We run robotics courses and contests in several schools, and need a small wheeled robot base on which students program ROS. We own the machines, lend them out and repair them in our own workshop.

1. Volume is 120 a year, at a middle price.
2. It works indoors, on dry, hard floors.
3. It stores within 450 mm length, 550 mm width and 200 mm height, camera and aerials included. One person carries it: 12 kg at most.
4. It carries 5 kg, bolted on a VESA 100 pattern (four M4 on a 100 mm square). The load's centre lies 150 mm above its mounting, and pushes forward with 45 N in a hard stop.
5. The payload gets its own 12 V supply of at least 4 A.
6. It reaches 0.9 m/s and turns on the spot. With its payload it climbs 12 degrees and crosses 18 mm sills and steps.
7. It lasts an 8-hour teaching day on one charge, without payload current, mostly standing with the computer on. Our chargers give 29.4 V and 3 A on a 5.5 x 2.5 mm barrel plug.
8. It sees obstacles 130 mm and taller over at least 200 degrees around the front, and also notices glass ahead.
9. It runs ROS on board under ordinary PC Linux. Students reach it by Wi-Fi, or plug in screen, network and USB at the back.
10. Our USB camera (36 wide, 24 high, 20 mm long, 1/4-20 thread below) looks forward and can be taken off. Its mounting survives a 50 N knock from above.
11. A student may lean on the front of the deck with 150 N without stopping a sensor.
12. Loss of power, or an external stop switch that we can add, must cut and brake the drives.
13. Our technicians exchange the battery, or a complete set of wheels and drive, with hand tools.

The designer's answer:

Coordinates are in millimetres: x forward from the middle, y sideways, z up from the floor.

**1. What the floor asks of the wheels**

I plan for 10.6 kg of robot and 5 kg of payload, so 15.6 x 9.81 = 153 N. With 100 mm wheels:

- Slope: 153 x sin 12° = 32 N, or 16 N x 0.05 m = 0.8 N m a side, before speeding up.
- Step: an 18 mm edge meets the wheel 38 mm ahead of its axle. With 60% of the weight on the rear axle, it carries 92 N at rest, and 153 x 0.6 x 248 / (248 - 38) = 108 N, on a wheelbase of 248, when the drive's torque lifts the front. That takes 108 N x 0.038 m / 2 = 2.1 N m a side, and somewhat more when the other axle has to push.
- Turn on the spot: at a friction of 0.6, the tyres resist with 0.6 x 153 x 0.124 = 11.4 N m. Over a track of 285 that takes 40 N, or 2.0 N m, from each side.

**2. Four driven wheels, steered by their sides**

Two driven wheels and a castor would turn more easily. But a castor can't push, so the driven pair would have to climb the step alone. That takes a friction of tan 50° = 1.2, and I count on 0.6. It would stop there. Four fixed, driven wheels on a 248 wheelbase push each other. At 0.6, a friction angle of 31°, the front pair climbs, but the rear pair needs a push of 108 x tan(50° - 31°) = 37 N and gets 45 x 0.6 = 27 N. So before release the tyres need a rubber with a friction of 0.8 to 0.9: at 0.8, 22 N are needed and 36 N are there, with room for the weight that shifts back as the nose rises. The price is scrubbing in turns, which at 0.9 takes 2.0 x 0.9 / 0.6 = 3.0 N m a side of the motor's 3.2, and a softer rubber would sink more over sills. So trials have to find a compound that grips so, yet sinks less than 1 mm under the 46 N on each rear wheel.

**3. One motor a side, outside the body**

Four motors would each need nearly a whole side's torque at the step. At 1.2 kg apiece, two more bring the robot to 13 kg, over the 12 kg limit. One 24 V, 40 W brushless gear motor a side gives 1.6 N m at its rated 200 rpm, and 3.2 N m at peak.

The motors are 124 long with their brakes. Two in line take 248, and there are 168 between the legs of the frame inside the body. So they stand outward above the wheel arms, and leave the body to computer and battery. This sets the width, 527.

**4. One belt for both wheels**

A 9 mm HTD 5M belt of 138 teeth runs round three equal 26-tooth pulleys. At 1:1 the speed is 200 / 60 x π x 0.1 = 1.05 m/s. The pitch radius is 20.7, so peak torque pulls 3.2 / 0.0207 = 155 N. An idler, drawn down with 80 N, puts 85 N into each run. The slack run then keeps about 85 - 155 / 2 = 7.5 N while both wheels share the pull. If one takes nearly all, it can fall slack, so trials at peak torque must show whether teeth jump and the idler needs a harder pull.

The idler slides in upright slots and is clamped by one nut. It is only 22 across, which is tight for a belt's back and will cost belt life. This stays open: before release it must grow to the belt maker's least size for back bending, or a life test must clear it.

**5. Wheel arms as exchangeable modules**

Inner, motor and outer plates of 4 mm aluminium are joined by posts sawn from bar. Each 8 mm axle is held at both ends. With the whole robot on one wheel, an axle held only at the inner plate would see 153 N x 34.5 mm = 5.3 N m, about 125 MPa beside its tapped hole. Held at both ends, it sees 1.6 N m and about 30 MPa.

Two dowels and four M4 screws fix each module to the tray. The arms are rigid, so on uneven floor a wheel may lift. The belt still drives its partner.

**6. Steel carries, nylon covers**

A 2 mm steel tray with bent-up wings takes both modules. A 2 mm steel bridge stands on it and holds four M4 press nuts at the VESA pitch. The payload bolts through the top plate into these nuts. In a hard stop, 45 N x 0.16 m = 7.2 N m, which is 36 N on each of two screws. The payload also takes 45 x 0.31 = 14 N m of the 153 x 0.6 x 0.248 = 23 N m that keep the robot from tipping forward. At the same 9 m/s², the rest is enough only if the robot's own centre of mass lies below about 92. That height has to be worked out, and weight moved down or back if it is more.

All screws under the belly are countersunk, so the tray's underside, at 19, is the lowest face of the body.

**7. Where the laser scanner looks out**

Standing on the deck, the scanner's beam would lie at 153 + 30 = 183 and miss a 130 mm box. Hung upside down from the deck, in a slot from 103 to 118, it scans at 113, above the 100 mm wheels. The slot is open to the front and both sides, which gives more than 220 degrees. Two ultrasonic modules in the nose notice glass.

The deck therefore overhangs the slot. Two side ribs and a cross rib stiffen it, and two M3 x 80 standoffs carry it behind the slot. The scanner has 2.5 mm below its head. I estimate that 150 N on the nose uses 1.9 of them.

**8. Power, and stopping without it**

The 7S4P pack holds 24 x 11.2 = 269 Wh, or 33.6 W over 8 hours. The electronics draw 12 x 1.8 + 5 x 0.6 = 25 W, about 27.5 W with conversion losses. That leaves 6 W on average for the driver boards' own supply and for driving.

The pack lies low at the front, against the payload's weight behind the middle. It slides out forward when the front cover is off.

The payload has its own 12 V, 5 A converter. On each driver board a relay shorts the motor windings whenever 24 V or the enable line is missing. The rear button, a blown fuse and the external stop plug all act through it. With shorted windings alone, 15.6 kg would creep down a 12 degree ramp at an estimated 0.1 m/s, and could reach a foot or an edge. So each gear motor has a spring brake behind it: 0.12 N m x 15 = 1.8 N m at its wheels, where the slope asks 0.8. The driver board opens it only to drive, and only while 24 V and the enable line are there. Its two wires make the motor lead twelve-way. It adds 36 to the width on each side, and draws 5 W while driving, which comes out of the 6 W: two brakes take 1 W on average if the robot drives a tenth of the day. Switched off, the robot doesn't roll and has to be carried.

**9. Cables**

Each motor lead loops down outside, enters the arm through a nylon duct between the belt's runs, is tied there, and passes a grommet to its driver. Leads to the nose pass windows in the cross rib. The computer's sockets form one row in the rear bezel.

**Making, at 120 a year**

- Shells, bezels, covers, panels, top plate: sintered PA12. So many different shapes would each need a mould, which this volume doesn't repay. White shells are filled and painted.
- Tray, bridge, battery cradle: laser-cut steel, bent, powder coated. Bends are at right angles.
- Arm plates: laser-cut 6061-T6, with axle and press-nut holes reamed in jigs, anodised.
- Hubs, idlers, axles, spacers: turned. Wheel pulleys: sawn from toothed bar and turned at the ends.
- Tyres: natural rubber, cured on the hubs into grooves and key holes.
- Lenses: printed in tinted resin.
- Bought: gear motors, belts, motor pulleys, bearings, battery, x86 computer, router, scanner, ultrasonic modules, fan, button, sockets.

**Assembly**

1. Fit press nuts, grommets, standoffs and both drivers to the tray.
2. Build each wheel module on the bench, with the belt slack at the top of the idler's slot, then tension it.
3. Screw the modules to the tray, snap the arm panels on and plug the motor leads into the drivers while the tray is open.
4. Fit rear shell, computer, control board and battery cradle.
5. Lower the bridge with fan, air hood, router and side panels.
6. Fit the front shells with the slot floor, then battery and front cover.
7. Fit the upper shell with nose, camera and scanner, then the top plate.

**Check against the brief**

The model still lacks the grippier tyre rubber, and an idler that is either large enough for the belt's back or cleared by a life test.

1. Volume: met by the processes. Price: not costed.
2. Indoor, dry use: met. Only the bearings are sealed.
3. Size: met, 400 x 527 x 180 over camera, its bracket and motors. Mass: met, about 10.6 kg.
4. Payload: met for the screws, 36 N each where an M4 holds over 1000. Tipping in a hard stop: not shown until the centre of mass is known.
5. Payload supply: met, 5 A.
6. Speed: met, 1.05 m/s. Slope: met on torque, 0.8 of 1.6 N m. Turning and steps need more than rated torque but less than peak, so motor heating is to be tested. With the new rubber a turn leaves only 0.2 N m, on a guessed friction; if trials ask for more, the motors must be stronger. Steps: missed by the rear wheels at a friction of 0.6, until the tyres grip better; the new rubber's grip and the loaded robot, in turns on the spot and on an 18 mm step, are to be tested. A sill passes the belly with 1 mm to spare; to be tested with loaded tyres.
7. Eight hours: to be tested, with 6 W left for the spring brakes, the drives and their boards. The charging socket fits your plug.
8. Sight: met for height, 113, and angle, above 220 degrees. Glass: to be tested.
9. Computer and connections: met, with an x86 board for PC Linux, a Wi-Fi router, and HDMI, network and USB at the back.
10. Camera: met for view and removal. The knock is to be tested: the bracket sees about 13 MPa at 50 N, but the nose bezel's 2 mm lugs and recess floor bend too.
11. Leaning: to be tested, with an estimated 0.6 mm left under the scanner.
12. Stop: met for cutting and braking. On 12 degrees the spring brakes hold 1.8 N m a side against 0.8; they are to be tested there with the payload on. There is no separate stop button as delivered.
13. Exchange: met for a wheel module, with hand tools. But its motor lead must be unplugged inside, so top plate and upper shell come off first. Battery: to be tested, because its plug sits behind the pack and may be hard to reach through the front opening.



design.py (build123d, millimetres) builds the pieces and their assembly, and ends with product, the parts list, where each made piece names the folder of its shop programs. Its other words: bodies: what moves as one, the first standing still; joins: how the copies of a body hold; joints: a tree, each at 0 in the pose drawn; couples: gears, screws, belts and cables; rolls: how it runs on the floor; cables: drawn only; order: each copy with the way it comes from, and how far; show: about six seconds of the product at work; along: threaded on before the wire is fixed; carries: the load of its use; yearly: how many are made in a year; spec: the ratings, loads, sizes and flows of such a product; drives: what moves each axis; tools: tool points with their payload. Part 1 of 4:

FILE: design.py
import functools
import math

from build123d import *


# x is forward, z is up. "Out" is a distance from the middle plane, on either side.
RIGHT, LEFT = -1, 1
SIDES = (RIGHT, LEFT)

# Axes
AXLE_X, AXLE_Z = 124, 50
AXLES = [(-AXLE_X, AXLE_Z), (AXLE_X, AXLE_Z)]
WHEEL_OUT, WHEEL_D, TYRE_W = 142.5, 100, 24
MOTOR_X, MOTOR_Z, MOTOR_TURN = -30, 118, 35
LIDAR_X = AXLE_X - 5

# Shells
TAIL, NOSE, HALF_W = -176, 184, 100
FLOOR, ROOF, DECK = 21, 157, 153
WALL, EDGE_R, GAP, BOND = 3, 17, 0.5, 0.25  # BOND: the gap round a glued piece
TAIL_TOP_R, TAIL_LOW_R = 30, 20
RAMP_FROM, RAMP_TO, RAMP_R = -6, 28, 60
SLOT_X, SLOT_LOW, SLOT_HIGH = 82.5, 103, 118
RAKE = 8
LEAN = math.tan(math.radians(RAKE))
REAR_SEAM, FRONT_SEAM, SEAM_R = 86, (SLOT_LOW + SLOT_HIGH) / 2, 25
SEAM_LIP = [(1, -8), (1, -1), (-0.3, -1), (-0.3, 3), (-1.3, 5), (-2.3, 5), (-2.3, -5)]  # from the wall's inner face and the seam
FLANK_LIP, SILL_LIP, DECK_LIP = (0, 55), (107, 141), (85, 160)  # from x to x
REAR_SHELL_END, BELLY_REAR, BELLY_HALF = -82, -152, 82.5  # the lower shells are open to the tray
REAR_LUGS = [(x, side * 76) for x in (-125, -92) for side in SIDES]
FRONT_LUGS = [(x, side * 76) for x in (70, 132) for side in SIDES]
LUG_W, LUG_H = 10, 9
SILL_SCREWS, SILL_Z = [(x, side * 78) for x in (100, 148) for side in SIDES], 86
DECK_RIB_OUT, DECK_RIB_FROM, DECK_RIB_TO, DECK_RIB_LOW, DECK_RIB_T = 87, -40, 156, 123.5, 2  # they carry the overhang
CROSS_RIB_LOW, DECK_RIB_FOOT = 122, 16
PILLAR_X, PILLAR_OUT, PILLAR_L, PILLAR_BOSS_D = 58, 88, 80, 9  # two standoffs between the tray and these ribs
PILLARS, PILLAR_TOP = [(PILLAR_X, side * PILLAR_OUT) for side in SIDES], FLOOR + PILLAR_L
MARK_X, MARK_HALF_X, MARK_HALF_Y = 102.5, 68.5, 77  # grooves that mark the depth camera's place
MARK_LEG, MARK_W, MARK_DEEP, CROSS_FROM, CROSS_TO = 17, 1.8, 1, 5, 27

# Top plate
LID_X, LID_SIZE, LID_R, LID_TOP, LID_RIM, LID_BEVEL = -76, 160, 15, 160, 156, 9
LID_SEAT, LEDGE_W = DECK, 12
DIMPLE_AT, DIMPLE_L, DIMPLE_W, DIMPLE_DEEP = 67, 42, 16, 2
NOTCH_W, NOTCH_DEEP, NOTCHES = 22, 10, [(LID_X + a * LID_SIZE / 2, 0) for a in (-1, 1)]
INSET_L, INSET_W, INSET_T, INSET_TIGHT = DIMPLE_L - 6, DIMPLE_W - 6, 1.5, 0.3  # the dimples' floors are rubber pads, over the screws
DIMPLES = [(LID_X + DIMPLE_AT * math.cos(math.radians(a)), DIMPLE_AT * math.sin(math.radians(a)), a) for a in (45, 135, 225, 315)]
INSET_Z = LID_TOP - DIMPLE_DEEP - INSET_T
PAYLOAD_PITCH = 100  # four M4, as VESA 100
PAYLOAD_SCREWS = [(LID_X + a * PAYLOAD_PITCH / 2, side * PAYLOAD_PITCH / 2) for a in (-1, 1) for side in SIDES]
ROOF_SCREWS = [(x, math.copysign(74, y)) for x, y in PAYLOAD_SCREWS]

# Side panels and antennas
PANEL_REAR, PANEL_FRONT, PANEL_LOW, PANEL_HIGH, PANEL_R = -159, -12, 38, 134, 18
PANEL_RIM_OUT, PANEL_FLOOR_OUT, PANEL_BEVEL = 99.4, 92, 9
VENT_X, VENT_Z, VENT_PITCH, VENTS, VENT_L, VENT_W, VENT_TURN = -127, 115, 8.3, 8, 13, 3.5, -48
PANEL_SCREWS = [(-120, 58), (-42, 118), (-36, 84)]
SHROUD_X, SHROUD_SIZE, SHROUD_T = -98, (70, 40.5), 1.5  # leads the air between vents and bridge
ANTENNA_X, ANTENNA_OUT, ANTENNA_LOW, ANTENNA_TIP, ANTENNA_Z = -141, 115, 110, 178, 117
SMA_D = 6.35  # SMA bulkhead, 1/4-36

# Rear bezel
BEZEL_W, BEZEL_LOW, BEZEL_HIGH, BEZEL_R, BEZEL_BEVEL = 164, 32, 130, 16, 9
PORT_X, SKIN, PORT_FRAME, PORT_FRAME_DEEP = TAIL + 7, 2.5, (60, 20), 0.8
BUTTON_Y, JACK_Z, JACK_D = 56, 48, 12
EAR_X, EAR_W, EAR_T, BEZEL_SCREWS = -164, 14, 3.5, [(side * 88, z) for side in SIDES for z in (52, 76)]

# Nose
NOSE_Z = (SLOT_HIGH + DECK) / 2
NOSE_FACE = Plane((NOSE - LEAN * (NOSE_Z - SLOT_HIGH), 0, NOSE_Z), (0, 1, 0), (1, 0, LEAN))
SONAR_Y, SONAR_PITCH, SONAR_D, SONAR_BACK = 73.75, 18.5, 12, 9
SONAR_SCREWS = [(side * SONAR_Y, v) for side in SIDES for v in (-8, 8)]
PORT_W, PORT_H, PORT_DEEP, USB_EARS = 45, 21, 5, 14
SONAR_LEAD_OUT, USB_LEAD_Y, LEAD_WINDOW_Z, LEAD_WINDOW = SONAR_Y + 3, -46, 132.5, (14, 8)  # the leads and their plugs pass the cross rib
NOSE_LUGS, NOSE_PEGS = [(165, side * 30) for side in SIDES], [(174.5, side * 42) for side in SIDES]
NOSE_SILL_X, NOSE_SILL_W, PEG_D = 169, 96, 5
CAMERA_X, CAMERA_Z, CAMERA_W, CAMERA_H, CAMERA_L = 203, 168, 36, 24, 20
CAMERA_SCREW_X, CAMERA_LEAD_X, LEAD_SLOT_W = CAMERA_X + 14, CAMERA_X + 5, 3.5
SHELF_X, SHELF_W, SHELF_L, SHELF_T, NECK_W = NOSE + 7, 42, 23, 5, 20
TRIPOD_D, TRIPOD_L = 6.35, 9.5  # tripod thread 1/4-20, which stands out 4.5 as in ISO 1222
FLOOR_SCREWS = [(x, side * 66) for x in (93, 146) for side in SIDES]
LIDAR_D, LIDAR_H, LIDAR_BASE_H, LIDAR_HEAD_D, LIDAR_TOP = 63, 38.5, 22, 60, 143
LIDAR_RELIEF = 1  # room for the head when the deck is leant on
LIDAR_SCREWS = [(24 * math.cos(math.radians(a)), 24 * math.sin(math.radians(a))) for a in (0, 120, 240)]
LIDAR_PLATE_SCREWS = [(dx, side * 41) for dx in (-22, 22) for side in SIDES]
BOSS_Z, DECK_BOSSES = LIDAR_TOP + 2, [(LIDAR_X + dx, y) for dx, y in LIDAR_PLATE_SCREWS] + NOSE_LUGS + FLOOR_SCREWS

# Front cover and gauge
COVER_DEEP, COVER_Z, COVER_RIM = 15, (FLOOR + SLOT_LOW) / 2, 5.3
COVER_FACE = Plane((NOSE - LEAN * (SLOT_LOW - COVER_Z), 0, COVER_Z), (0, 1, 0), (1, 0, -LEAN))
RIBS, RIB_PITCH, RIB_L, RIB_W, RIB_H = 5, 35, 56, 21, 2
COVER_LUGS, COVER_LUG_H = [(146, side * 45) for side in SIDES], 14
GAUGE_X, GAUGE_LIGHTS = 174, [-15, -5, 5, 15]
GAUGE_BOARD_X, GAUGE_Z, GAUGE_SIZE, GAUGE_HOLES = 167.5, 86, (60, 20), [(-25, -2), (25, -2)]

# Steel chassis
SHEET = 2
TRAY_REAR, TRAY_FRONT, TRAY_HALF, WING_X, WING_TOP = -156, 152, 83, 80, 70
BRIDGE_REAR, BRIDGE_FRONT, BRIDGE_OUT, BRIDGE_TOP, FOOT_OUT = -135, -6, 86, 150, 99.5
FOOT_FROM, FOOT_TO, FOOT_TOP = -78, -16, FLOOR + 10
HATCH_X, HATCH_SIZE, LEG_WINDOW_Z, LEG_WINDOW = LID_X + 8, (96, 84), 59, (56, 24)  # openings in the bridge
FOOT_SCREWS = [(x, side * 94) for x in (-70, -47, -24) for side in SIDES]
FAN_X, FAN_Z, FAN_SIZE, FAN_T, FAN_PITCH, FAN_BORE = -100, 104, 40, 10, 32, 36
FAN_HOLES = [(a * FAN_PITCH / 2, b * FAN_PITCH / 2) for a in (-1, 1) for b in (-1, 1)]
HOOD_WALL, HOOD_GAP, HOOD_FLANGE, HOOD_SLOPE = 1.5, 1, 2, (-68, -46)  # slope: from y to y
BATTERY_X, BATTERY_SIZE = 100, (76, 132, 70)
CRADLE_T, CRADLE_W, CRADLE_FOOT, CRADLE_LIP = 1.5, 44, 82, 16
PAD_T, PAD_SQUEEZED, PAD_L = 5, 3.5, 100
SHOE_T, SHOE_RAMP = 2, (12, 3)  # ramp: length, rise
CRADLE_SCREWS = [(BATTERY_X + dx, side * 76) for dx in (-14, 14) for side in SIDES]

# Boards, each about its own middle
PCB, THIN_PCB, STANDOFF_H = 1.6, 1, 45
BOARD_Z = FLOOR + STANDOFF_H
CONTROL_X, CONTROL_SIZE = 8, (96, 110)
CONTROL_HOLES = [(a * 43, b * 50) for a in (-1, 1) for b in (-1, 1)]
DRIVER_X, DRIVER_OUT, DRIVER_POST, DRIVER_SIZE = 2.5, 40, 25, (64, 68)
DRIVER_Z = FLOOR - SHEET + DRIVER_POST
DRIVER_HOLES = [(a * 28, b * 30) for a in (-1, 1) for b in (-1, 1)]
COMPUTER_X, COMPUTER_Y, COMPUTER_SIZE = -104, -17, 120
COMPUTER_HOLES = [(x, y) for x in (-42, 54) for y in (-53, 53)]
SINK_AT, SINK_SIZE, SINK_H, CHIP_H = (-2, -10), 62, 22, 3  # the processor's heat sink
PORT_Z = BOARD_Z + PCB + 7
PORTS = [(27, 15, 6), (-3.5, 15.5, 13.5), (-21.5, 15.5, 13.5), (-40, 14.5, 14)]  # y, width, height: HDMI, two RJ45, double USB-A
HEADER_X, HEADERS = 42, {"usb nose": -40, "power": -14, "usb lidar": 4, "lan": 20, "usb drive": 38}
ROUTER_X, ROUTER_Z, ROUTER_POST, ROUTER_SIZE = -43, 110, 8, (66, 60)  # on the bridge's left leg
ROUTER_SOCKETS = {"lan": (-23, -9, (20, 16, 13)), "power": (-29, 7, (8, 8, 6)), "left": (-12, 22, (4, 4, 3)), "right": (2, 22, (4, 4, 3))}
ROUTER_HOLES = [(a * 29, b * 26) for a in (-1, 1) for b in (-1, 1)]
# Header with its plug: width, depth, height
PLUGS = {"PH2": (6, 4.5, 8), "PH3": (8, 4.5, 8), "PH4": (10, 4.5, 8), "PH5": (12, 4.5, 8), "PH8": (18, 4.5, 8), "XH2": (7.4, 5.8, 9.8), "XH4": (12.4, 5.8, 9.8),
         "ZH2": (4.5, 3.5, 5.6), "ZH5": (9, 3.5, 5.6), "SH4": (6, 6, 2.9), "VH2": (7.9, 8.5, 16.5), "XT30": (10.2, 5.2, 20),
         "MF2": (6.7, 7.4, 17.6), "MF12": (21.7, 20, 10.8), "MJ2": (5.4, 9.6, 23)}
# The thick pins and pegs of sockets and fuse holder: hole, places
PINS = {"VH2": (1.7, [(-1.98, 0), (1.98, 0)]), "XT30": (1.8, [(-2.5, 0), (2.5, 0)]), "MF12": (3, [(-5.35, -1.2), (5.35, -1.2)]),
        "fuse": (1.8, [(a * 9.9, b * -3.4) for a in (0, 1) for b in (0, 1)])}
FUSE = ("fuse", 34, -16, 180)
# Sockets: kind, x, y, turn. Like plugs carry like voltages on like pins.
CONTROL_PLUGS = {
    "battery": ("XT30", 42, -20, 90), "charger": ("MF2", 42, 2, 0), "gauge": ("PH5", 43, 22, 90),
    "right sonar": ("PH4", 43, -37, 90), "left sonar": ("PH4", 43, 37, 90),
    "right power": ("VH2", 18, -48, 180), "right light": ("XH4", 0, -50, 0), "right signal": ("PH8", -24, -50, 0),
    "left power": ("VH2", -24, 48, 0), "left light": ("XH4", 0, 50, 0), "left signal": ("PH8", 22, 50, 0),
    "fan": ("XH2", -43, -39, 270), "computer": ("XH2", -43, -29, 90), "outlet": ("MJ2", -42, -6, 0),
    "router": ("PH2", -43, 8, 90), "button": ("ZH2", -43, 16, 90), "stop": ("PH3", -43, 25, 90), "usb": ("ZH5", -43, 37, 90)}
DRIVER_PLUGS = {"power": ("VH2", 20, 20, 0), "signal": ("PH8", -21, 21, 0), "motor": ("MF12", 0, 32, 0)}
GAUGE_PLUG, LIGHT_PLUG = ("PH5", 0, -5, 0), ("SH4", -38, 0, 90)

# Wheel group: three plates on posts
PLATE, INNER_OUT, MOTOR_PLATE_OUT, OUTER_OUT = 4, 104, 133, 157
INNER_FACE, GEAR_FACE, OUTER_FACE = INNER_OUT + PLATE, MOTOR_PLATE_OUT + PLATE, OUTER_OUT + PLATE
HEAD_R, ARM_R, OUTER_R, WAIST_Z = 44.5, 28, 24.5, 70
MOTOR_PLATE_LOW, MOTOR_PLATE_FRONT, PLATE_CORNER = 35, 39, 8
FRONT_SLANT, REAR_SLANT = 22, 180 + MOTOR_TURN  # normals of the two edges that fall from the motor
POST_D, LONG_POST_D, POST_CIRCLE, POST_TAP = 7, 12, 38, 9
HEAD_POSTS = [(MOTOR_X + POST_CIRCLE * math.cos(math.radians(MOTOR_TURN + a)), MOTOR_Z + POST_CIRCLE * math.sin(math.radians(MOTOR_TURN + a))) for a in (0, 90, 180)]
LOW_POSTS = [(-20, 44), (28, 57)]
LONG_POSTS = [(-66, 66), (62, AXLE_Z)]
MOUNT_SCREWS, ACCESS_D = [(-58, 39), (-66, AXLE_Z), (52, 39), (52, 61)], 9  # reached with only the arm panels off
DOWELS, DOWEL_D = [(-36, 34), (36, 34)], 4
WAY_X, WAY_L, WAY_W = 4, 24, 16  # the cables' way into the body, which passes the motor's plug
GROMMET_D, GROMMET_BORE, GROMMET_FLANGE_D, GROMMET_FLANGE_T = 28, 23, 33, 2
DUCT_WALL, DUCT_SHOULDER, MOTOR_CABLE_D = 1.5, 3.5, 7
TIE_OUT, TIE_W, TIE_T, TIE_HEAD = 147, 3.6, 1.2, (6.4, 4.6, 6.2)

# Gear motor, along its axis from the gearbox's face
MOTOR_SIZE, GEAR_L, MOTOR_FLANGE_L, MOTOR_L, MOTOR_CAP_L, MOTOR_NOTCH = 60, 42.5, 5.5, 124, 40, 10  # the cap holds spring brake and encoder
MOTOR_CIRCLE, BOSS_D, BOSS_H, SHAFT_D, SHAFT_L, KEY_W, KEY_L = 70, 24, 3, 10, 26, 3, 16
MOTOR_BOLTS = [(MOTOR_X + MOTOR_CIRCLE / 2 * math.cos(math.radians(MOTOR_TURN + a)), MOTOR_Z + MOTOR_CIRCLE / 2 * math.sin(math.radians(MOTOR_TURN + a))) for a in (45, 135, 225, 315)]
CAP_SCREWS = [(a * 26.5, b * 16.5) for a in (-1, 1) for b in (-1, 1)]
MOTOR_SEAM = 79
OUTLET_W, OUTLET_L, OUTLET_H, OUTLET_AT = 24, 20, 5, 76
MOTOR_PLUG_H, MOTOR_PLUG_SCREWS, MOTOR_PLUG_NOSE, GLAND_D, GLAND_H = 6, [(-8, 0), (8, 0)], (9, 14, 4), 9, 5
GLAND_END = MOTOR_SIZE / 2 + OUTLET_H + MOTOR_PLUG_H + GLAND_H

# Belt drive, HTD 5M
BELT_OUT, BELT_W, PITCH, BELT_TEETH, TEETH = 120, 9, 5, 138, 26
BELT_BACK, BELT_LAND, TOOTH_W, TOOTH_H = 1.17, 0.57, 3, 2
PITCH_R = TEETH * PITCH / (2 * math.pi)
PULLEY_D, GROOVE_R, GROOVE_DEEP, TIP_R, FLANK = 40.2, 1.65, 2.2, 0.45, 6
PULLEY_W, FLANGE_D, FLANGE_T = 11, 48, 1.5
PULLEY_HALF = PULLEY_W / 2 + FLANGE_T
PULLEY_BORE, PULLEY_CIRCLE, PULLEY_SCREWS = 14, 29, 4
PULLEY_HUB_D, PULLEY_HUB_L = 24, 5.5
IDLER_D, IDLER_FLANGE_D = 22, 26
IDLER_X, IDLER_LOW, IDLER_HIGH = 17, 79, 98  # its slot: at the top the belt is slack enough to pass the motor pulley's flange
BOLT_D, BOLT_L, BOLT_THREAD, BOLT_SHANK, BOLT_NECK, BOLT_HEAD = 5, 40, 16, 4.48, 3.5, (13, 3)  # the idler's DIN 603 bolt

# Wheel
RIM_D, RIM_W, DISH_D, DISH_DEEP, NAVE_D, COLLAR_D = 72, 20, 65, 7, 32, 38
SPOKES, SPOKE_CIRCLE, SPOKE_HOLE = 10, 51, 11
RIM_GROOVE_AT, RIM_GROOVE_W, RIM_GROOVE_DEEP, RIM_KEY_D, RIM_KEY_DEEP = 5, 4, 1.5, 4, 3  # the rubber fills two grooves and a ring of holes
HUB_FROM = BELT_OUT + PULLEY_HALF
AXLE_D, SHOULDER_D, SPACER_D, AXLE_TAP, PILOT_L = 8, 12, 10.5, 11, 3
WHEEL_BEARING, IDLER_BEARING = (22, 7, 12.5), (16, 5, 10.6)  # 608 and 688: outside, width, inner ring
BEARINGS_OUT, SLEEVE_L = (129, 143), 7
PRESS, BEARING_PRESS, SLIP = 0.03, 0.01, 0.02  # dowels; outer rings, which also lie between shoulders; axles

# Arm covers
RING_R, RING_OUT, RING_BLEND, COLLAR_OUT, COLLAR_T = 47.5, 174.5, 2.8, 170, 2
ARM_RIM_OUT, ARM_FACE_OUT, ARM_BEVEL, ARM_GAP = 162.5, 169, 8.5, 2
INLAY_IN, INLAY_T = 10.5, 2.5
ARROWS, ARROW_TIP, ARROW_TAIL, ARROW_W = (82, 102, 122), 11.5, (-4.5, 9), 3.6
FRONT_COVER_SCREWS, REAR_COVER_SCREWS = [(-17, 58), (38, 41)], [(-104, AXLE_Z), (-80, AXLE_Z)]
FRONT_HOOKS, REAR_HOOKS, HOOK_W, HOOK_T, HOOK_AT, BARB = (18, 106), (-112, -78), 8, 1.5, 15.5, 0.8  # clear of the tyres
LIGHT_X, LIGHT_OUT, LIGHT_SIZE, LIGHT_HOLES = 91, 165, (82, 22), [(-21, 0), (20, -7.5), (20, 7.5)]

# Power button, as sold
PANEL_PUSH_BUTTON_BARREL = 19  # barrel thread, major diameter
PANEL_PUSH_BUTTON_HEAD = 22  # head diameter
PANEL_PUSH_BUTTON_HEAD_H = 2  # head height
PANEL_PUSH_BUTTON_BUTTON = 14.5  # button diameter
PANEL_PUSH_BUTTON_RAISE = 0.3  # how far the button stands above the head
PANEL_PUSH_BUTTON_TRAVEL = 2.5  # button travel
PANEL_PUSH_BUTTON_THREAD_L = 16  # threaded length behind the panel's front
PANEL_PUSH_BUTTON_DEPTH = 30  # depth behind the panel's front, without the tabs
PANEL_PUSH_BUTTON_TABS = [[-4.75, 0], [0, 0], [4.75, 0]]  # tabs' places, x and y
PANEL_PUSH_BUTTON_TAB_L = 7  # tab length
PANEL_PUSH_BUTTON_NUT = 22  # nut across flats
PANEL_PUSH_BUTTON_PANEL = 2  # panel thickness for which the nut is drawn
PANEL_PUSH_BUTTON_RING = []  # diameter of the light ring, on lit sizes

# Holes, by thread
CLEAR = {2: 2.4, 2.2: 2.4, 2.9: 3.3, 3: 3.4, 4: 4.5, 5: 5.5}
PILOT = {2: 1.6, 2.2: 1.7, 2.9: 2.3}
CLINCH = {3: (4.2, 6.3, 1.5), 4: (5.4, 7.9, 2)}  # shank, body, height
INSERT_D, INSERT_L, SHORT_INSERT_L, SINK = 4, 6, 4, 2.24

UP = (Align.CENTER, Align.CENTER, Align.MIN)
DOWN = (Align.CENTER, Align.CENTER, Align.MAX)


# Outlines

def tangents(circles):
    """For a band laid anticlockwise round circles (x, y, r; r < 0 from outside): x, y, r and the normal's angle where it meets and leaves each."""
    leaves = [math.atan2(b[1] - a[1], b[0] - a[0]) - math.acos((a[2] - b[2]) / math.dist(a[:2], b[:2])) for a, b in zip(circles, circles[1:] + circles[:1])]
    sweeps = [(end - start) % math.tau if c[2] >= 0 else -((start - end) % math.tau) for c, start, end in zip(circles, leaves[-1:] + leaves, leaves)]
    return [(*c, end - sweep, end) for c, sweep, end in zip(circles, sweeps, leaves)]


def polar(x, y, r, angle):
    return x + r * math.cos(angle), y + r * math.sin(angle)


def wrapped(circles, plane=Plane.XY):
    """The outline of straights and arcs round such circles; r = 0 is a sharp corner."""
    arcs = [[polar(x, y, r, a) for a in (start, (start + end) / 2, end)] for x, y, r, start, end in tangents(circles)]
    with BuildSketch(plane) as sketch:
        with BuildLine():
            for circle, arc, following in zip(circles, arcs, arcs[1:] + arcs[:1]):
                if circle[2]:
                    ThreePointArc(*arc)
                Line(arc[2], following[0])
        make_face()
    return sketch.sketch


def pad(plane, w, h, r, at=(0, 0), turn=0):
    """A rectangle with round corners; with r = h / 2 a stadium."""
    with BuildSketch(plane) as sketch:
        with Locations(at):
            if r >= h / 2:
                SlotOverall(w, h, rotation=turn)
            else:
                RectangleRounded(w, h, r, rotation=turn)
    return sketch.sketch


def discs(plane, places, d):
    with BuildSketch(plane) as sketch:
        with Locations(*places):
            Circle(d / 2)
    return sketch.sketch


def section(points, plane=Plane.XZ):
    """A polygon; on Plane.XZ the half section (radius, z) of a turned piece."""
    with BuildSketch(plane) as sketch:
        Polygon(*points, align=None)
    return sketch.sketch


def level(z):
    return Plane.XY.offset(z)


def across(x):
    return Plane.YZ.offset(x)


def slant(normal, distance, z, r):
    """The circle r whose centre lies at height z, and which touches an edge that passes the motor's axis at that distance."""
    a = math.radians(normal)
    return MOTOR_X + (distance - r - (z - MOTOR_Z) * math.sin(a)) / math.cos(a), z, r


def mirrored(part):
    """The left piece of a right one whose z points outward."""
    with BuildPart() as left:
        add(part.mirror(Plane.XY))
    return left.part


# The belt's way

def belt_circles(idler_z, beyond=0):
    return [(*AXLES[0], PITCH_R + beyond), (*AXLES[1], PITCH_R + beyond), (IDLER_X, idler_z, beyond - IDLER_D / 2 - BELT_BACK), (MOTOR_X, MOTOR_Z, PITCH_R + beyond)]


def belt_stretches(idler_z):
    """Each wrap with its length and that of the run after it."""
    wraps = tangents(belt_circles(idler_z))
    return [(a, a[2] * (a[4] - a[3]), math.dist(polar(*a[:3], a[4]), polar(*b[:3], b[3]))) for a, b in zip(wraps, wraps[1:] + wraps[:1])]


def tight_idler():
    """Where in its slot the idler takes up the belt's whole length."""
    z = IDLER_LOW
    for _ in range(20):
        z += sum(wrap + run for _, wrap, run in belt_stretches(z)) - BELT_TEETH * PITCH
    return z


IDLER_Z = tight_idler()
BELT_WAY = belt_stretches(IDLER_Z)


def belt_point(s, inside):
    """The point s along the pitch line, and so far inside it."""
    s %= BELT_TEETH * PITCH
    for (x, y, r, start, end), wrap, run in BELT_WAY:
        if s <= wrap:
            return polar(x, y, r - inside, start + s / r)
        if s <= wrap + run + 1e-6:
            return polar(*polar(x, y, r - inside, end), s - wrap, end + math.pi / 2)
        s -= wrap + run


def mesh_angle(k):
    """The turn at which the k-th wheel on the belt's way has a groove under a tooth."""
    (_, _, r, start, _), before = BELT_WAY[k][0], sum(wrap + run for _, wrap, run in BELT_WAY[:k])
    return math.degrees(start + -before % PITCH / r)


# Shells

@functools.cache
def hull(inset):
    """The body's skin, or the room so far inside it; both ends of the front run on past their faces."""
    far, slot_r = NOSE + 20 + inset, (SLOT_HIGH - SLOT_LOW) / 2
    profile = wrapped([
        (TAIL + TAIL_LOW_R, FLOOR + TAIL_LOW_R, TAIL_LOW_R - inset), (far, FLOOR + inset, 0), (far, SLOT_LOW - inset, 0),
        (SLOT_X, FRONT_SEAM, -slot_r - inset), (far, SLOT_HIGH + inset, 0), (far, DECK - inset, 0),
        (RAMP_TO, DECK + RAMP_R, -RAMP_R - inset), (RAMP_FROM, ROOF - RAMP_R, RAMP_R - inset),
        (TAIL + TAIL_TOP_R, ROOF - TAIL_TOP_R, TAIL_TOP_R - inset)], Plane.XZ)
    with BuildPart() as body:
        extrude(profile, amount=HALF_W - inset, both=True)
        fillet([e for e in body.edges() if abs(e.center().Y) > 1 and e.center().X < far - 1], EDGE_R - inset)
    return body.part


def window(plane, left, right, low, high, r, inset):
    """An opening with round corners."""
    return pad(plane, right - left - 2 * inset, high - low - 2 * inset, r - inset, ((left + right) / 2, (low + high) / 2))


def panel_outline(plane, inset):
    return window(plane, PANEL_REAR, PANEL_FRONT, PANEL_LOW, PANEL_HIGH, PANEL_R, inset)


def bezel_outline(x, inset):
    return window(across(x), -BEZEL_W / 2, BEZEL_W / 2, BEZEL_LOW, BEZEL_HIGH, BEZEL_R, inset)


def lid_outline(z, inset):
    return pad(level(z), LID_SIZE - 2 * inset, LID_SIZE - 2 * inset, max(LID_R - inset, 5), (LID_X, 0))


@functools.cache
def skin():
    """The wall that the white shells are cut from, with the openings for side panels and rear bezel."""
    with BuildPart() as wall:
        add(hull(0))
        add(hull(WALL), mode=Mode.SUBTRACT)
        extrude(panel_outline(Plane.XZ, 0), amount=2 * HALF_W, both=True, mode=Mode.SUBTRACT)
        extrude(bezel_outline(TAIL - 1, 0), amount=PORT_X + SKIN + 2 - TAIL, mode=Mode.SUBTRACT)
    return wall.part


def lugs(places):
    """Lugs that reach in from a lower shell's edge over the tray, each with a hole for an insert"""
    with BuildPart() as part:
        for x, y in places:
            extrude(pad(level(FLOOR), 26, LUG_W, LUG_W / 2, (x, y + math.copysign(13 - LUG_W / 2, y)), 90), amount=LUG_H)
        add(hull(WALL / 2).moved(Pos(0, 0, -WALL / 2)), mode=Mode.INTERSECT)
        extrude(discs(level(FLOOR), places, INSERT_D), amount=LUG_H, mode=Mode.SUBTRACT)
    return part.part


def seam_lip(side, z, start, end):
    """Stands up behind a flank's seam and keeps the shell above flush with the one below"""
    with BuildPart() as lip:
        extrude(section([(side * (HALF_W - WALL + u), z + v) for u, v in SEAM_LIP], across(start)), amount=end - start, dir=(1, 0, 0))
    return lip.part


def deck_marks():
    with BuildSketch(level(DECK)) as marks:
        for a in (-1, 1):
            for b in (-1, 1):
                x, y = MARK_X + a * MARK_HALF_X, b * MARK_HALF_Y
                with Locations((x - a * (MARK_LEG - MARK_W) / 2, y)):
                    Rectangle(MARK_LEG, MARK_W)
                with Locations((x, y - b * (MARK_LEG - MARK_W) / 2)):
                    Rectangle(MARK_W, MARK_LEG)
        with Locations((MARK_X, 0)):
            Circle(2)
            with PolarLocations((CROSS_FROM + CROSS_TO) / 2, 4, 45):
                SlotOverall(CROSS_TO - CROSS_FROM, MARK_W)
    return marks.sketch


def nose_x(z):
    return NOSE - LEAN * (z - SLOT_HIGH)


def cover_x(z):
    return NOSE - COVER_DEEP + LEAN * (z - SLOT_LOW)


def slot_seam(way):
    """The seam that runs round the slot's end from its middle height, upward or downward, and on to the front."""
    z = FRONT_SEAM + way * SEAM_R
    return [(SLOT_X - SEAM_R, FRONT_SEAM), polar(SLOT_X, FRONT_SEAM, SEAM_R, way * 0.75 * math.pi), (SLOT_X, z), ((nose_x if way > 0 else cover_x)(z), z)]


def share_of_skin(way, *corners):
    """A shell's side view: along the slot's seam, then round these corners."""
    seam = slot_seam(way)
    with BuildSketch(Plane.XZ) as view:
        with BuildLine():
            ThreePointArc(*seam[:3])
            Polyline(*seam[2:], *corners, seam[0])
        make_face()
    return view.sketch


def rear_seam(x):
    """From x forward; it steps up behind the side panels."""
    return [(x, REAR_SEAM), (LID_X - 10, REAR_SEAM), (LID_X + 10, FRONT_SEAM)]


def deck_rib(side):
    """Its inner face: over the side panel, down to the standoff, round the slot's end and on to the nose"""
    over_panel = PANEL_HIGH - WALL
    return wrapped([(DECK_RIB_FROM, ROOF, 0), (DECK_RIB_FROM, over_panel, 0), (PANEL_FRONT, over_panel, 0),
                    (PILLAR_X - DECK_RIB_FOOT / 2, PILLAR_TOP, 0), (PILLAR_X + DECK_RIB_FOOT / 2, PILLAR_TOP, 0),
                    (SLOT_X, FRONT_SEAM, FRONT_SEAM - DECK_RIB_LOW), (DECK_RIB_TO, DECK_RIB_LOW, 0), (DECK_RIB_TO, ROOF, 0)], Plane.XZ.offset(-side * DECK_RIB_OUT))


def make_upper_shell():
    with BuildPart() as inside:
        extrude(lid_outline(BRIDGE_TOP, -SKIN), amount=ROOF - BRIDGE_TOP)
        for side in SIDES:
            extrude(deck_rib(side), amount=DECK_RIB_T, dir=(0, side, 0))
        extrude(discs(level(PILLAR_TOP), PILLARS, PILLAR_BOSS_D), amount=DECK - PILLAR_TOP)
        extrude(discs(level(PILLAR_TOP), PILLARS, INSERT_D), amount=LUG_H, mode=Mode.SUBTRACT)
        extrude(pad(across(DECK_RIB_TO), 2 * DECK_RIB_OUT + 2, 2 * (DECK - CROSS_RIB_LOW), 5, (0, DECK)), amount=-DECK_RIB_T)
        for y in (-SONAR_LEAD_OUT, USB_LEAD_Y, SONAR_LEAD_OUT):
            extrude(pad(across(DECK_RIB_TO), *LEAD_WINDOW, 2, (y, LEAD_WINDOW_Z)), amount=-DECK_RIB_T, mode=Mode.SUBTRACT)
        add(hull(WALL / 2), mode=Mode.INTERSECT)
    with BuildPart() as shell:
        add(skin())
        extrude(share_of_skin(1, (nose_x(LID_TOP), LID_TOP), (TAIL - 5, LID_TOP), *rear_seam(TAIL - 5)), amount=2 * HALF_W, both=True, mode=Mode.INTERSECT)
        # ribs, and the seat for the top plate, which is screwed to the bridge
        add(inside.part)
        extrude(lid_outline(LID_SEAT, -GAP), amount=LID_TOP - LID_SEAT, mode=Mode.SUBTRACT)
        extrude(lid_outline(BRIDGE_TOP, LEDGE_W), amount=LID_SEAT - BRIDGE_TOP, mode=Mode.SUBTRACT)
        for x, y in NOTCHES:
            extrude(pad(level(BRIDGE_TOP), 2 * LEDGE_W, NOTCH_W + 2, 2, (x + math.copysign(LEDGE_W, LID_X - x), y)), amount=LID_SEAT - BRIDGE_TOP, mode=Mode.SUBTRACT)
        extrude(discs(level(BRIDGE_TOP), ROOF_SCREWS, CLEAR[3]), amount=10, mode=Mode.SUBTRACT)
        # bosses for the inserts that hold lidar, nose bezel and deck floor
        extrude(discs(level(DECK - WALL + 1), DECK_BOSSES, 2 * INSERT_D + 1), amount=BOSS_Z - DECK + WALL - 1)
        extrude(discs(level(BOSS_Z), DECK_BOSSES, INSERT_D), amount=DECK - WALL - BOSS_Z, mode=Mode.SUBTRACT)
        extrude(deck_marks(), amount=-MARK_DEEP, mode=Mode.SUBTRACT)
    return shell.part


def make_deck_floor():
    """The slot's ceiling; the lidar's head hangs through it."""
    with BuildPart() as floor:
        add(skin())
        extrude(share_of_skin(1, (nose_x(FRONT_SEAM), FRONT_SEAM)), amount=2 * HALF_W, both=True, mode=Mode.INTERSECT)
        extrude(discs(level(SLOT_HIGH), [(LIDAR_X, 0)], LIDAR_D + 1), amount=WALL, mode=Mode.SUBTRACT)
        add([seam_lip(side, FRONT_SEAM + SEAM_R, *DECK_LIP) for side in SIDES])
        # pegs for the nose bezel's sill, and screw wells
        extrude(discs(level(SLOT_HIGH + 1), NOSE_PEGS, PEG_D), amount=2 * WALL + 1)
        chamfer([e for e in floor.edges().filter_by(GeomType.CIRCLE) if abs(e.arc_center.Z - SLOT_HIGH - 2 * WALL - 2) < 0.01], 0.8)
        extrude(discs(level(SLOT_HIGH + 1), FLOOR_SCREWS, 10), amount=BOSS_Z - SLOT_HIGH - 1)
        extrude(discs(level(SLOT_HIGH), FLOOR_SCREWS, 6.6), amount=BOSS_Z - SHEET - SLOT_HIGH, mode=Mode.SUBTRACT)
        extrude(discs(level(BOSS_Z), FLOOR_SCREWS, CLEAR[3]), amount=-SHEET, mode=Mode.SUBTRACT)
    return floor.part


def make_slot_floor():
    with BuildPart() as floor:
        add(skin())
        extrude(share_of_skin(-1, (cover_x(FRONT_SEAM), FRONT_SEAM)), amount=2 * HALF_W, both=True, mode=Mode.INTERSECT)
        # a shallow relief under the lidar's head
        extrude(discs(level(SLOT_LOW), [(LIDAR_X, 0)], LIDAR_HEAD_D), amount=-LIDAR_RELIEF, mode=Mode.SUBTRACT)
        # bosses for the front shells' screws
        extrude(discs(level(SILL_Z), SILL_SCREWS, 7), amount=SLOT_LOW - 1 - SILL_Z)
        extrude(discs(level(SILL_Z), SILL_SCREWS, PILOT[2.9]), amount=10, mode=Mode.SUBTRACT)
    return floor.part


def make_rear_shell():
    with BuildPart() as bosses:
        extrude(discs(across(EAR_X), BEZEL_SCREWS, 8), amount=TAIL - EAR_X)
        add(hull(WALL / 2), mode=Mode.INTERSECT)
    with BuildPart() as shell:
        add(skin())
        extrude(section([(TAIL - 5, 0), (REAR_SHELL_END, 0), (REAR_SHELL_END, REAR_SEAM), (TAIL - 5, REAR_SEAM)]), amount=2 * HALF_W, both=True, mode=Mode.INTERSECT)
        extrude(pad(level(FLOOR), -2 * BELLY_REAR, 2 * BELLY_HALF, 5), amount=WALL + 1, mode=Mode.SUBTRACT)
        add(lugs(REAR_LUGS))
        add(bosses.part)
        # a lip behind the seam in each corner
        for side in SIDES:
            corner, way = Vector(TAIL + EDGE_R, side * (HALF_W - EDGE_R), REAR_SEAM), Vector(polar(0, 0, 1, math.radians(145 - 45 * side)))
            revolve(section([(EDGE_R - WALL + u, v) for u, v in SEAM_LIP], Plane(corner, way, way.cross(Vector(0, 0, 1)))), Axis(corner, (0, 0, 1)), 70)
        extrude(discs(across(EAR_X), BEZEL_SCREWS, PILOT[2.9]), amount=-8, mode=Mode.SUBTRACT)
    return shell.part


@functools.cache
def make_left_front_shell():
    sill, rear = WING_TOP - 2, PANEL_FRONT - 2
    with BuildPart() as shell:
        add(skin())
        extrude(share_of_skin(-1, (cover_x(0), 0), (WING_X - 18, 0), (WING_X - 18, sill), (rear, sill), (rear, FRONT_SEAM)), amount=2 * HALF_W, dir=(0, 1, 0), mode=Mode.INTERSECT)
        extrude(pad(level(FLOOR), 2 * NOSE, 2 * BELLY_HALF, 5), amount=WALL + 1, mode=Mode.SUBTRACT)
        add(lugs(FRONT_LUGS[1::2]))
        # brackets under the slot floor
        for x, y in SILL_SCREWS[1::2]:
            wall = HALF_W - WALL
            bracket = [(y - 4, 0), (y - 4, -WALL), (y + 5, -WALL), (wall + 1, -WALL - 10), (wall + 1, -1), (wall - 1, -1), (wall - 1, 0)]
            extrude(section([(u, SILL_Z + z) for u, z in bracket], across(x)), amount=LUG_W / 2, both=True)
        extrude(discs(level(SILL_Z), SILL_SCREWS, CLEAR[2.9]), amount=-WALL, mode=Mode.SUBTRACT)
        add([seam_lip(LEFT, FRONT_SEAM, *FLANK_LIP), seam_lip(LEFT, FRONT_SEAM - SEAM_R, *SILL_LIP)])
    return shell.part


def make_right_front_shell():
    with BuildPart() as shell:
        add(make_left_front_shell().mirror(Plane.XZ))
    return shell.part


def make_top_plate():
    """Four screws hold it on the bridge. A payload is bolted through the same holes, with longer screws, into the bridge's nuts."""
    with BuildPart() as plate:
        loft([lid_outline(LID_SEAT, 0), lid_outline(LID_RIM, 0), lid_outline(LID_TOP, LID_BEVEL)], ruled=True)
        extrude(lid_outline(LID_SEAT, LEDGE_W), amount=LID_RIM - LID_SEAT, mode=Mode.SUBTRACT)
        # bosses that stand on the bridge
        extrude(discs(level(BRIDGE_TOP), PAYLOAD_SCREWS, 15), amount=LID_RIM - BRIDGE_TOP)
        # four diagonal dimples for an arm's feet, each with a pocket for its pad
        for x, y, turn in DIMPLES:
            extrude(pad(level(LID_RIM), INSET_L + 4, INSET_W + 4, DIMPLE_W, (x, y), turn), amount=INSET_Z - SKIN - LID_RIM)
            loft([pad(level(z), *size, DIMPLE_W, (x, y), turn) for z, size in ((INSET_Z, (INSET_L, INSET_W)), (INSET_Z + INSET_T, (INSET_L, INSET_W)), (LID_TOP, (DIMPLE_L, DIMPLE_W)))],
                 ruled=True, mode=Mode.SUBTRACT)
        extrude(discs(level(BRIDGE_TOP), PAYLOAD_SCREWS, CLEAR[4]), amount=LID_TOP - BRIDGE_TOP, mode=Mode.SUBTRACT)
        add(sinks(PAYLOAD_SCREWS, 4, INSET_Z, -1), mode=Mode.SUBTRACT)
        # notches by which it is lifted, undercut for a finger, and through which accessories' leads go in
        for end in NOTCHES:
            extrude(pad(level(LID_SEAT), 2 * NOTCH_DEEP, NOTCH_W, 7, end), amount=10, mode=Mode.SUBTRACT)
            extrude(pad(level(LID_SEAT), 2 * LEDGE_W + 8, NOTCH_W - 4, 2, end), amount=LID_RIM - LID_SEAT, mode=Mode.SUBTRACT)
        # room for the roof screws' heads, either way round
        extrude(discs(level(LID_SEAT), ROOF_SCREWS, 7), amount=2.2, mode=Mode.SUBTRACT)
    return plate.part


def make_dimple_pad():
    """Pressed into a dimple's floor, and picked out to reach the screw."""
    with BuildPart() as rubber:
        extrude(pad(level(0), INSET_L + INSET_TIGHT, INSET_W + INSET_TIGHT, DIMPLE_W), amount=INSET_T)
    return rubber.part


def make_right_side_panel():
    back = PANEL_FLOOR_OUT - SKIN
    with BuildPart() as panel:
        loft([panel_outline(level(back), PANEL_BEVEL - 2), panel_outline(level(HALF_W - WALL), GAP), panel_outline(level(PANEL_RIM_OUT), GAP)], ruled=True)
        loft([panel_outline(level(PANEL_FLOOR_OUT), PANEL_BEVEL), panel_outline(level(PANEL_RIM_OUT), 2)], mode=Mode.SUBTRACT)
        extrude(discs(level(BRIDGE_OUT), PANEL_SCREWS, 9), amount=back - BRIDGE_OUT)
        for grow, mode in ((SHROUD_T, Mode.ADD), (0, Mode.SUBTRACT)):
            extrude(pad(level(back), *[size + 2 * grow for size in SHROUD_SIZE], 3 + grow, (SHROUD_X, FAN_Z)), amount=BRIDGE_OUT + GAP - back, mode=mode)
        with BuildSketch(level(BRIDGE_OUT)):
            with Locations(*[(VENT_X + k * VENT_PITCH, VENT_Z) for k in range(VENTS)]):
                SlotOverall(VENT_L, VENT_W, rotation=VENT_TURN)
            with Locations(*PANEL_SCREWS):
                Circle(CLEAR[3] / 2)
            with Locations((ANTENNA_X, ANTENNA_Z)):
                Circle(6.6 / 2)
        extrude(amount=PANEL_FLOOR_OUT - BRIDGE_OUT, mode=Mode.SUBTRACT)
    return panel.part


def make_left_side_panel():
    return mirrored(make_right_side_panel())


def make_rear_bezel():
    back = PORT_X + SKIN
    with BuildPart() as bezel:
        extrude(bezel_outline(TAIL, GAP), amount=back - TAIL)
        add(hull(0), mode=Mode.INTERSECT)
        loft([bezel_outline(PORT_X, BEZEL_BEVEL), bezel_outline(TAIL, 2)], mode=Mode.SUBTRACT)
        # ears that are screwed to the rear shell
        for y, z in BEZEL_SCREWS:
            inward = -math.copysign(1, y)
            extrude(pad(across(EAR_X), 20, EAR_W, 3, (y + 6 * inward, z)), amount=EAR_T)
            extrude(pad(across(back), 8, EAR_W, 3, (y + 12 * inward, z)), amount=EAR_X - back)
        extrude(discs(across(EAR_X), BEZEL_SCREWS, CLEAR[2.9]), amount=EAR_T, mode=Mode.SUBTRACT)
        # a shallow frame round the network and USB sockets
        extrude(pad(across(PORT_X), *PORT_FRAME, 3, (PORTS[2][0], PORT_Z)), amount=PORT_FRAME_DEEP, mode=Mode.SUBTRACT)
        with BuildSketch(across(PORT_X)):
            for y, w, h in PORTS:
                with Locations((y, PORT_Z)):
                    Rectangle(w + 2 * GAP, h + 2 * GAP)
            for z, d in ((PORT_Z, PANEL_PUSH_BUTTON_BARREL), (JACK_Z, JACK_D)):
                with Locations((BUTTON_Y, z)):
                    Circle(d / 2 + 0.2)
        extrude(amount=SKIN, mode=Mode.SUBTRACT)
    return bezel.part


def make_nose_bezel():
    w, h = 2 * (HALF_W - WALL - GAP), DECK - SLOT_HIGH - 2 * (WALL + GAP)
    eyes = [(side * SONAR_Y + a * SONAR_PITCH / 2, 0) for side in SIDES for a in (-1, 1)]
    with BuildPart() as bezel:
        extrude(pad(across(NOSE - 15), w, h, EDGE_R - WALL - GAP, (0, NOSE_Z)), amount=20)
        split(bisect_by=NOSE_FACE, keep=Keep.BOTTOM)
        split(bisect_by=NOSE_FACE.offset(-WALL), keep=Keep.TOP)
        for side in SIDES:
            loft([pad(NOSE_FACE, 43, 25, 25, (side * SONAR_Y, 0)), pad(NOSE_FACE.offset(2), 38, 20, 20, (side * SONAR_Y, 0))])
        extrude(discs(NOSE_FACE.offset(-WALL), SONAR_SCREWS, 5), amount=WALL - SONAR_BACK)
        extrude(discs(NOSE_FACE.offset(-SONAR_BACK), SONAR_SCREWS, PILOT[2.2]), amount=7, mode=Mode.SUBTRACT)
        extrude(discs(NOSE_FACE.offset(-WALL), eyes, SONAR_D + 2 * GAP), amount=10, mode=Mode.SUBTRACT)
        # recessed port for a panel USB-A socket
        extrude(pad(NOSE_FACE.offset(-WALL), PORT_W + 4, PORT_H + 4, PORT_H), amount=WALL - PORT_DEEP - 2)
        extrude(pad(NOSE_FACE, PORT_W, PORT_H, PORT_H), amount=-PORT_DEEP, mode=Mode.SUBTRACT)
        extrude(pad(NOSE_FACE, 16, 9, 1), amount=-10, mode=Mode.SUBTRACT)
        extrude(discs(NOSE_FACE, [(-USB_EARS, 0), (USB_EARS, 0)], CLEAR[3]), amount=-10, mode=Mode.SUBTRACT)
        # lugs under the deck, and a sill on the deck floor's pegs: together they bear the camera's lever
        sill_z, sill_l = NOSE_Z - h / 2, NOSE - 2 - NOSE_SILL_X
        extrude(pad(level(sill_z), sill_l, NOSE_SILL_W, 1, (NOSE_SILL_X + sill_l / 2, 0)), amount=WALL)
        extrude(discs(level(sill_z), NOSE_PEGS, PEG_D + 2 * 0.4), amount=WALL, mode=Mode.SUBTRACT)
        for x, y in NOSE_LUGS:
            extrude(pad(level(BOSS_Z), 18, 9, 2, (x + 4.5, y)), amount=-SHEET)
        extrude(discs(level(BOSS_Z), NOSE_LUGS, CLEAR[3]), amount=-SHEET, mode=Mode.SUBTRACT)
    return bezel.part


def make_camera_bracket():
    top = CAMERA_Z - CAMERA_H / 2
    with BuildPart() as bracket:
        extrude(pad(level(top), SHELF_W, SHELF_L, SHELF_L, (SHELF_X, 0), 90), amount=-SHELF_T)
        extrude(pad(level(top), 30, NECK_W, 6, (CAMERA_X + 6, 0)), amount=-SHELF_T)
        extrude(pad(level(top), NECK_W, 7, 2, (NOSE + 1, 0), 90), amount=NOSE_Z + 8 - top)
        extrude(pad(NOSE_FACE.offset(-PORT_DEEP), PORT_W - 2 * GAP, PORT_H - 2 * GAP, PORT_H), amount=PORT_DEEP + 8)
        extrude(pad(NOSE_FACE.offset(-PORT_DEEP), 17, 10, 1), amount=PORT_DEEP + 8, mode=Mode.SUBTRACT)
        ears = [(-USB_EARS, 0), (USB_EARS, 0)]
        extrude(discs(NOSE_FACE.offset(-PORT_DEEP), ears, CLEAR[3]), amount=PORT_DEEP, mode=Mode.SUBTRACT)
        extrude(discs(NOSE_FACE, ears, 6.6), amount=8, mode=Mode.SUBTRACT)
        extrude(discs(level(top), [(CAMERA_SCREW_X, 0)], TRIPOD_D + 0.45), amount=-SHELF_T, mode=Mode.SUBTRACT)
        # the camera's lead is laid in from the side
        extrude(pad(level(top), NECK_W + LEAD_SLOT_W, LEAD_SLOT_W, LEAD_SLOT_W, (CAMERA_LEAD_X, NECK_W / 2), 90), amount=-SHELF_T, mode=Mode.SUBTRACT)
    return bracket.part


def cover_outline(back, inset):
    """The front cover's raked outline, so far behind its face."""
    plane = Plane(COVER_FACE.origin - (back, 0, 0), COVER_FACE.x_dir, COVER_FACE.z_dir)
    return pad(plane, 2 * (HALF_W - inset), (SLOT_LOW - FLOOR - 2 * inset) * math.hypot(1, LEAN), max(EDGE_R - inset, 6))


def gauge_lights(grow):
    with BuildSketch(level(SLOT_LOW)) as lights:
        with Locations(*[(GAUGE_X, y) for y in GAUGE_LIGHTS]):
            SlotOverall(6 + 2 * grow, 3 + 2 * grow)
    return lights.sketch


def make_front_cover():
    gauge_bosses = [(y, GAUGE_Z + v) for y, v in GAUGE_HOLES]
    with BuildPart() as cover:
        loft([cover_outline(COVER_DEEP, 0), cover_outline(5.5, 0), cover_outline(2, 3), cover_outline(0, 10)], ruled=True)
        extrude(cover_outline(COVER_DEEP, WALL + GAP), amount=5, dir=(-1, 0, 0))  # tongue
        loft([cover_outline(COVER_DEEP + 5, COVER_RIM), cover_outline(6, COVER_RIM), cover_outline(WALL, 10)], ruled=True, mode=Mode.SUBTRACT)
        for k in range(RIBS):
            at = ((k - RIBS // 2) * RIB_PITCH, 0)
            loft([pad(COVER_FACE, RIB_L, RIB_W, RIB_W, at, 90), pad(COVER_FACE.offset(RIB_H), RIB_L - 8, RIB_W - 8, RIB_W, at, 90)])
        # lugs over the tray, which also stop the battery, and bosses for the gauge board
        stop, root = BATTERY_X + BATTERY_SIZE[0] / 2 + GAP, NOSE - COVER_DEEP - 8
        for _, y in COVER_LUGS:
            extrude(pad(level(FLOOR), root - stop, LUG_W + 4, 2, ((root + stop) / 2, y)), amount=COVER_LUG_H)
        extrude(discs(level(FLOOR), COVER_LUGS, INSERT_D), amount=COVER_LUG_H, mode=Mode.SUBTRACT)
        extrude(discs(across(GAUGE_BOARD_X + PCB), gauge_bosses, 5.5), amount=10)
        extrude(discs(across(GAUGE_BOARD_X + PCB), gauge_bosses, PILOT[2.2]), amount=7, mode=Mode.SUBTRACT)
        extrude(gauge_lights(BOND), amount=-COVER_RIM - 1, mode=Mode.SUBTRACT)
    return cover.part

def make_gauge_lens():
    under = SLOT_LOW - COVER_RIM
    with BuildPart() as lens:
        extrude(gauge_lights(0), amount=-COVER_RIM)
        # a prism that turns the light upward
        extrude(section([(GAUGE_X - 3, under), (GAUGE_X + 3, under), (GAUGE_X + 3, under - 3), (GAUGE_X - 2, under - 8), (GAUGE_X - 3, under - 8)]), amount=GAUGE_LIGHTS[-1] + 4, both=True)
    return lens.part


# Sheet metal

def folded(points, thickness, plane):
    """The section of a sheet whose middle follows these points, bent at right angles to an inside radius of one thickness."""
    def flank(path):
        ways = [(b - a).normalized() for a, b in zip(path, path[1:])]
        ends = [path[k] + ways[k].cross(Vector(0, 0, thickness / 2)) for k in (0, -1)]
        bends = [(p + (after - before) * 1.5 * thickness, 2 * thickness if before.cross(after).Z > 0 else -thickness) for p, before, after in zip(path[1:], ways, ways[1:])]
        return [(p.X, p.Y, r) for p, r in [(ends[0], 0), *bends, (ends[1], 0)]]

    middle = [Vector(p) for p in points]
    return wrapped(flank(middle) + flank(middle[::-1]), plane)


def about(x, y, places, turn=1):
    return [(x + turn * dx, y + turn * dy) for dx, dy in places]


DRIVER_POSTS = [p for side in SIDES for p in about(DRIVER_X, side * DRIVER_OUT, DRIVER_HOLES)]
FAN_SCREWS = about(FAN_X, FAN_Z, FAN_HOLES)
ROUTER_POSTS = about(ROUTER_X, ROUTER_Z, ROUTER_HOLES)
BOARD_POSTS = about(COMPUTER_X, COMPUTER_Y, COMPUTER_HOLES) + about(CONTROL_X, 0, CONTROL_HOLES)
SHELL_LUGS = REAR_LUGS + FRONT_LUGS + COVER_LUGS
BELLY_SCREWS = SHELL_LUGS + PILLARS + CRADLE_SCREWS + BOARD_POSTS + FOOT_SCREWS


def bent_tray():
    low, wing = FLOOR - SHEET, INNER_OUT - SHEET / 2
    with BuildPart() as tray:
        extrude(folded([(-wing, WING_TOP + 5), (-wing, low + SHEET / 2), (wing, low + SHEET / 2), (wing, WING_TOP + 5)], SHEET, across(0)), amount=WING_X, both=True)
        extrude(pad(Plane.XZ, 2 * WING_X, 2 * WING_TOP, 6), amount=2 * HALF_W, both=True, mode=Mode.INTERSECT)
        extrude(pad(level(low), TRAY_FRONT - TRAY_REAR, 2 * TRAY_HALF, 6, ((TRAY_FRONT + TRAY_REAR) / 2, 0)), amount=SHEET)
        for places, d in ((BELLY_SCREWS, CLEAR[3]), (DRIVER_POSTS, CLINCH[3][0])):
            extrude(discs(level(low), places, d), amount=SHEET, mode=Mode.SUBTRACT)
        for places, d in ((MOUNT_SCREWS, CLINCH[4][0]), (DOWELS[:1], DOWEL_D + 0.2), ([(WAY_X, AXLE_Z)], GROMMET_D)):
            extrude(discs(Plane.XZ, places, d), amount=INNER_OUT, both=True, mode=Mode.SUBTRACT)
        extrude(pad(Plane.XZ, DOWEL_D + 1.5, DOWEL_D + 0.2, DOWEL_D, DOWELS[1]), amount=INNER_OUT, both=True, mode=Mode.SUBTRACT)
    return tray.part


def make_tray():
    """All screws from below are countersunk, so that nothing stands under its 19 mm of ground clearance"""
    with BuildPart() as tray:
        add(bent_tray())
        add(sinks(BELLY_SCREWS, 3, FLOOR - SHEET, 1), mode=Mode.SUBTRACT)
    return tray.part


def make_bridge():
    """Carries the upper shell, the side panels, fan and router, and the payload's four nuts"""
    leg, foot, top = BRIDGE_OUT - SHEET / 2, FLOOR + SHEET / 2, BRIDGE_TOP - SHEET / 2
    half = [(FOOT_OUT + 5, foot), (leg, foot), (leg, top)]
    side_view = section([(FOOT_FROM, 0), (FOOT_TO, 0), (FOOT_TO, FOOT_TOP), (BRIDGE_FRONT, 62), (BRIDGE_FRONT, ROOF), (BRIDGE_REAR, ROOF), (BRIDGE_REAR, 48), (FOOT_FROM, FOOT_TOP)])
    with BuildPart() as bridge:
        extrude(folded(half + [(-y, z) for y, z in half[::-1]], SHEET, across(BRIDGE_REAR)), amount=BRIDGE_FRONT - BRIDGE_REAR)
        extrude(side_view, amount=FOOT_OUT, both=True, mode=Mode.INTERSECT)
        extrude(pad(level(BRIDGE_TOP), *HATCH_SIZE, 10, (HATCH_X, 0)), amount=-SHEET, mode=Mode.SUBTRACT)
        extrude(discs(level(BRIDGE_TOP), ROOF_SCREWS, CLINCH[3][0]), amount=-SHEET, mode=Mode.SUBTRACT)
        extrude(discs(level(BRIDGE_TOP), PAYLOAD_SCREWS, CLINCH[4][0]), amount=-SHEET, mode=Mode.SUBTRACT)
        extrude(discs(level(BRIDGE_TOP), BOARD_POSTS[2:3], 7), amount=-SHEET, mode=Mode.SUBTRACT)  # for the driver, over a screw of the computer
        extrude(discs(level(FLOOR), FOOT_SCREWS, CLINCH[3][0]), amount=SHEET, mode=Mode.SUBTRACT)
        extrude(discs(Plane.XZ, ROUTER_POSTS, CLINCH[3][0]), amount=-BRIDGE_OUT, mode=Mode.SUBTRACT)
        for places, d in ((PANEL_SCREWS + FAN_SCREWS, CLINCH[3][0]), ([(FAN_X, FAN_Z)], FAN_BORE)):
            extrude(discs(Plane.XZ, places, d), amount=BRIDGE_OUT, both=True, mode=Mode.SUBTRACT)
        extrude(pad(Plane.XZ, *LEG_WINDOW, 8, (LID_X, LEG_WINDOW_Z)), amount=BRIDGE_OUT, both=True, mode=Mode.SUBTRACT)
    return bridge.part


def make_battery_cradle():
    """A hat with a lip down its back; it stays screwed down, and with the front cover off the battery slides out forward"""
    long, wide, high = BATTERY_SIZE
    top, leg, lip = high + SHOE_T + PAD_SQUEEZED + CRADLE_T / 2, wide / 2 + GAP + CRADLE_T / 2, long / 2 + GAP + CRADLE_T / 2
    half = [(CRADLE_FOOT + 5, CRADLE_T / 2), (leg, CRADLE_T / 2), (leg, top)]
    with BuildPart() as cradle:
        extrude(folded(half + [(-y, z) for y, z in half[::-1]], CRADLE_T, across(0)), amount=CRADLE_W / 2, both=True)
        extrude(pad(level(0), CRADLE_W, 2 * CRADLE_FOOT, 3), amount=2 * high, mode=Mode.INTERSECT)
        extrude(folded([(-lip, high - CRADLE_LIP), (-lip, top), (0, top)], CRADLE_T, Plane.XZ), amount=40, both=True)
        extrude(discs(level(0), about(-BATTERY_X, 0, CRADLE_SCREWS), CLINCH[3][0]), amount=CRADLE_T, mode=Mode.SUBTRACT)
    return cradle.part


def make_battery_pad():
    """Soft foam, squeezed by 30% between cradle and shoe"""
    with BuildPart() as foam:
        extrude(pad(level(0), CRADLE_W, PAD_L, 3), amount=PAD_T)
    return foam.part


def make_battery_shoe():
    """The pad's slick face; the entering battery lifts it by its ramp"""
    half, (run, rise) = CRADLE_W / 2, SHOE_RAMP
    with BuildPart() as shoe:
        extrude(section([(-half, 0), (half, 0), (half + run, rise), (half + run, rise + SHOE_T), (half, SHOE_T), (-half, SHOE_T)]), amount=PAD_L / 2, both=True)
    return shoe.part


def make_air_hood():
    """Lies over the heat sink, so that the fan draws its air along the fins; the fan's two lower screws hold it"""
    x, y, low = COMPUTER_X + SINK_AT[0], COMPUTER_Y + SINK_AT[1], BOARD_Z + PCB + CHIP_H
    fan, far, half = SHEET + FAN_T - BRIDGE_OUT, y + SINK_SIZE / 2, SINK_SIZE / 2 + HOOD_GAP
    crown, roof, near, (brow, foot) = FAN_Z + FAN_SIZE / 2, low + SINK_H + HOOD_GAP, y - half, HOOD_SLOPE
    outside = [(fan, low), (far, low), (far, roof + HOOD_WALL), (foot + HOOD_WALL, roof + HOOD_WALL), (brow + HOOD_WALL, crown + HOOD_WALL), (fan, crown + HOOD_WALL)]
    room = [(fan + HOOD_FLANGE, low + HOOD_WALL), (near, low + HOOD_WALL), (near, low), (far, low), (far, roof), (foot, roof), (brow, crown), (fan + HOOD_FLANGE, crown)]
    with BuildPart() as hood:
        extrude(section(outside, across(x)), amount=half + HOOD_WALL, both=True)
        extrude(section(room, across(x)), amount=half, both=True, mode=Mode.SUBTRACT)
        chamfer([e for e in hood.edges().filter_by(Axis.Y).group_by(Axis.Z)[0] if abs(e.center().X - x) < half + 0.1], 0.6)
        for places, d in (([(FAN_X, FAN_Z)], FAN_BORE), (FAN_SCREWS[::2], CLEAR[3])):
            extrude(discs(Plane.XZ.offset(-fan), places, d), amount=-HOOD_FLANGE, mode=Mode.SUBTRACT)
        extrude(discs(Plane.XZ.offset(-fan), FAN_SCREWS[1::2], 6.4), amount=-HOOD_FLANGE, mode=Mode.SUBTRACT)
    return hood.part
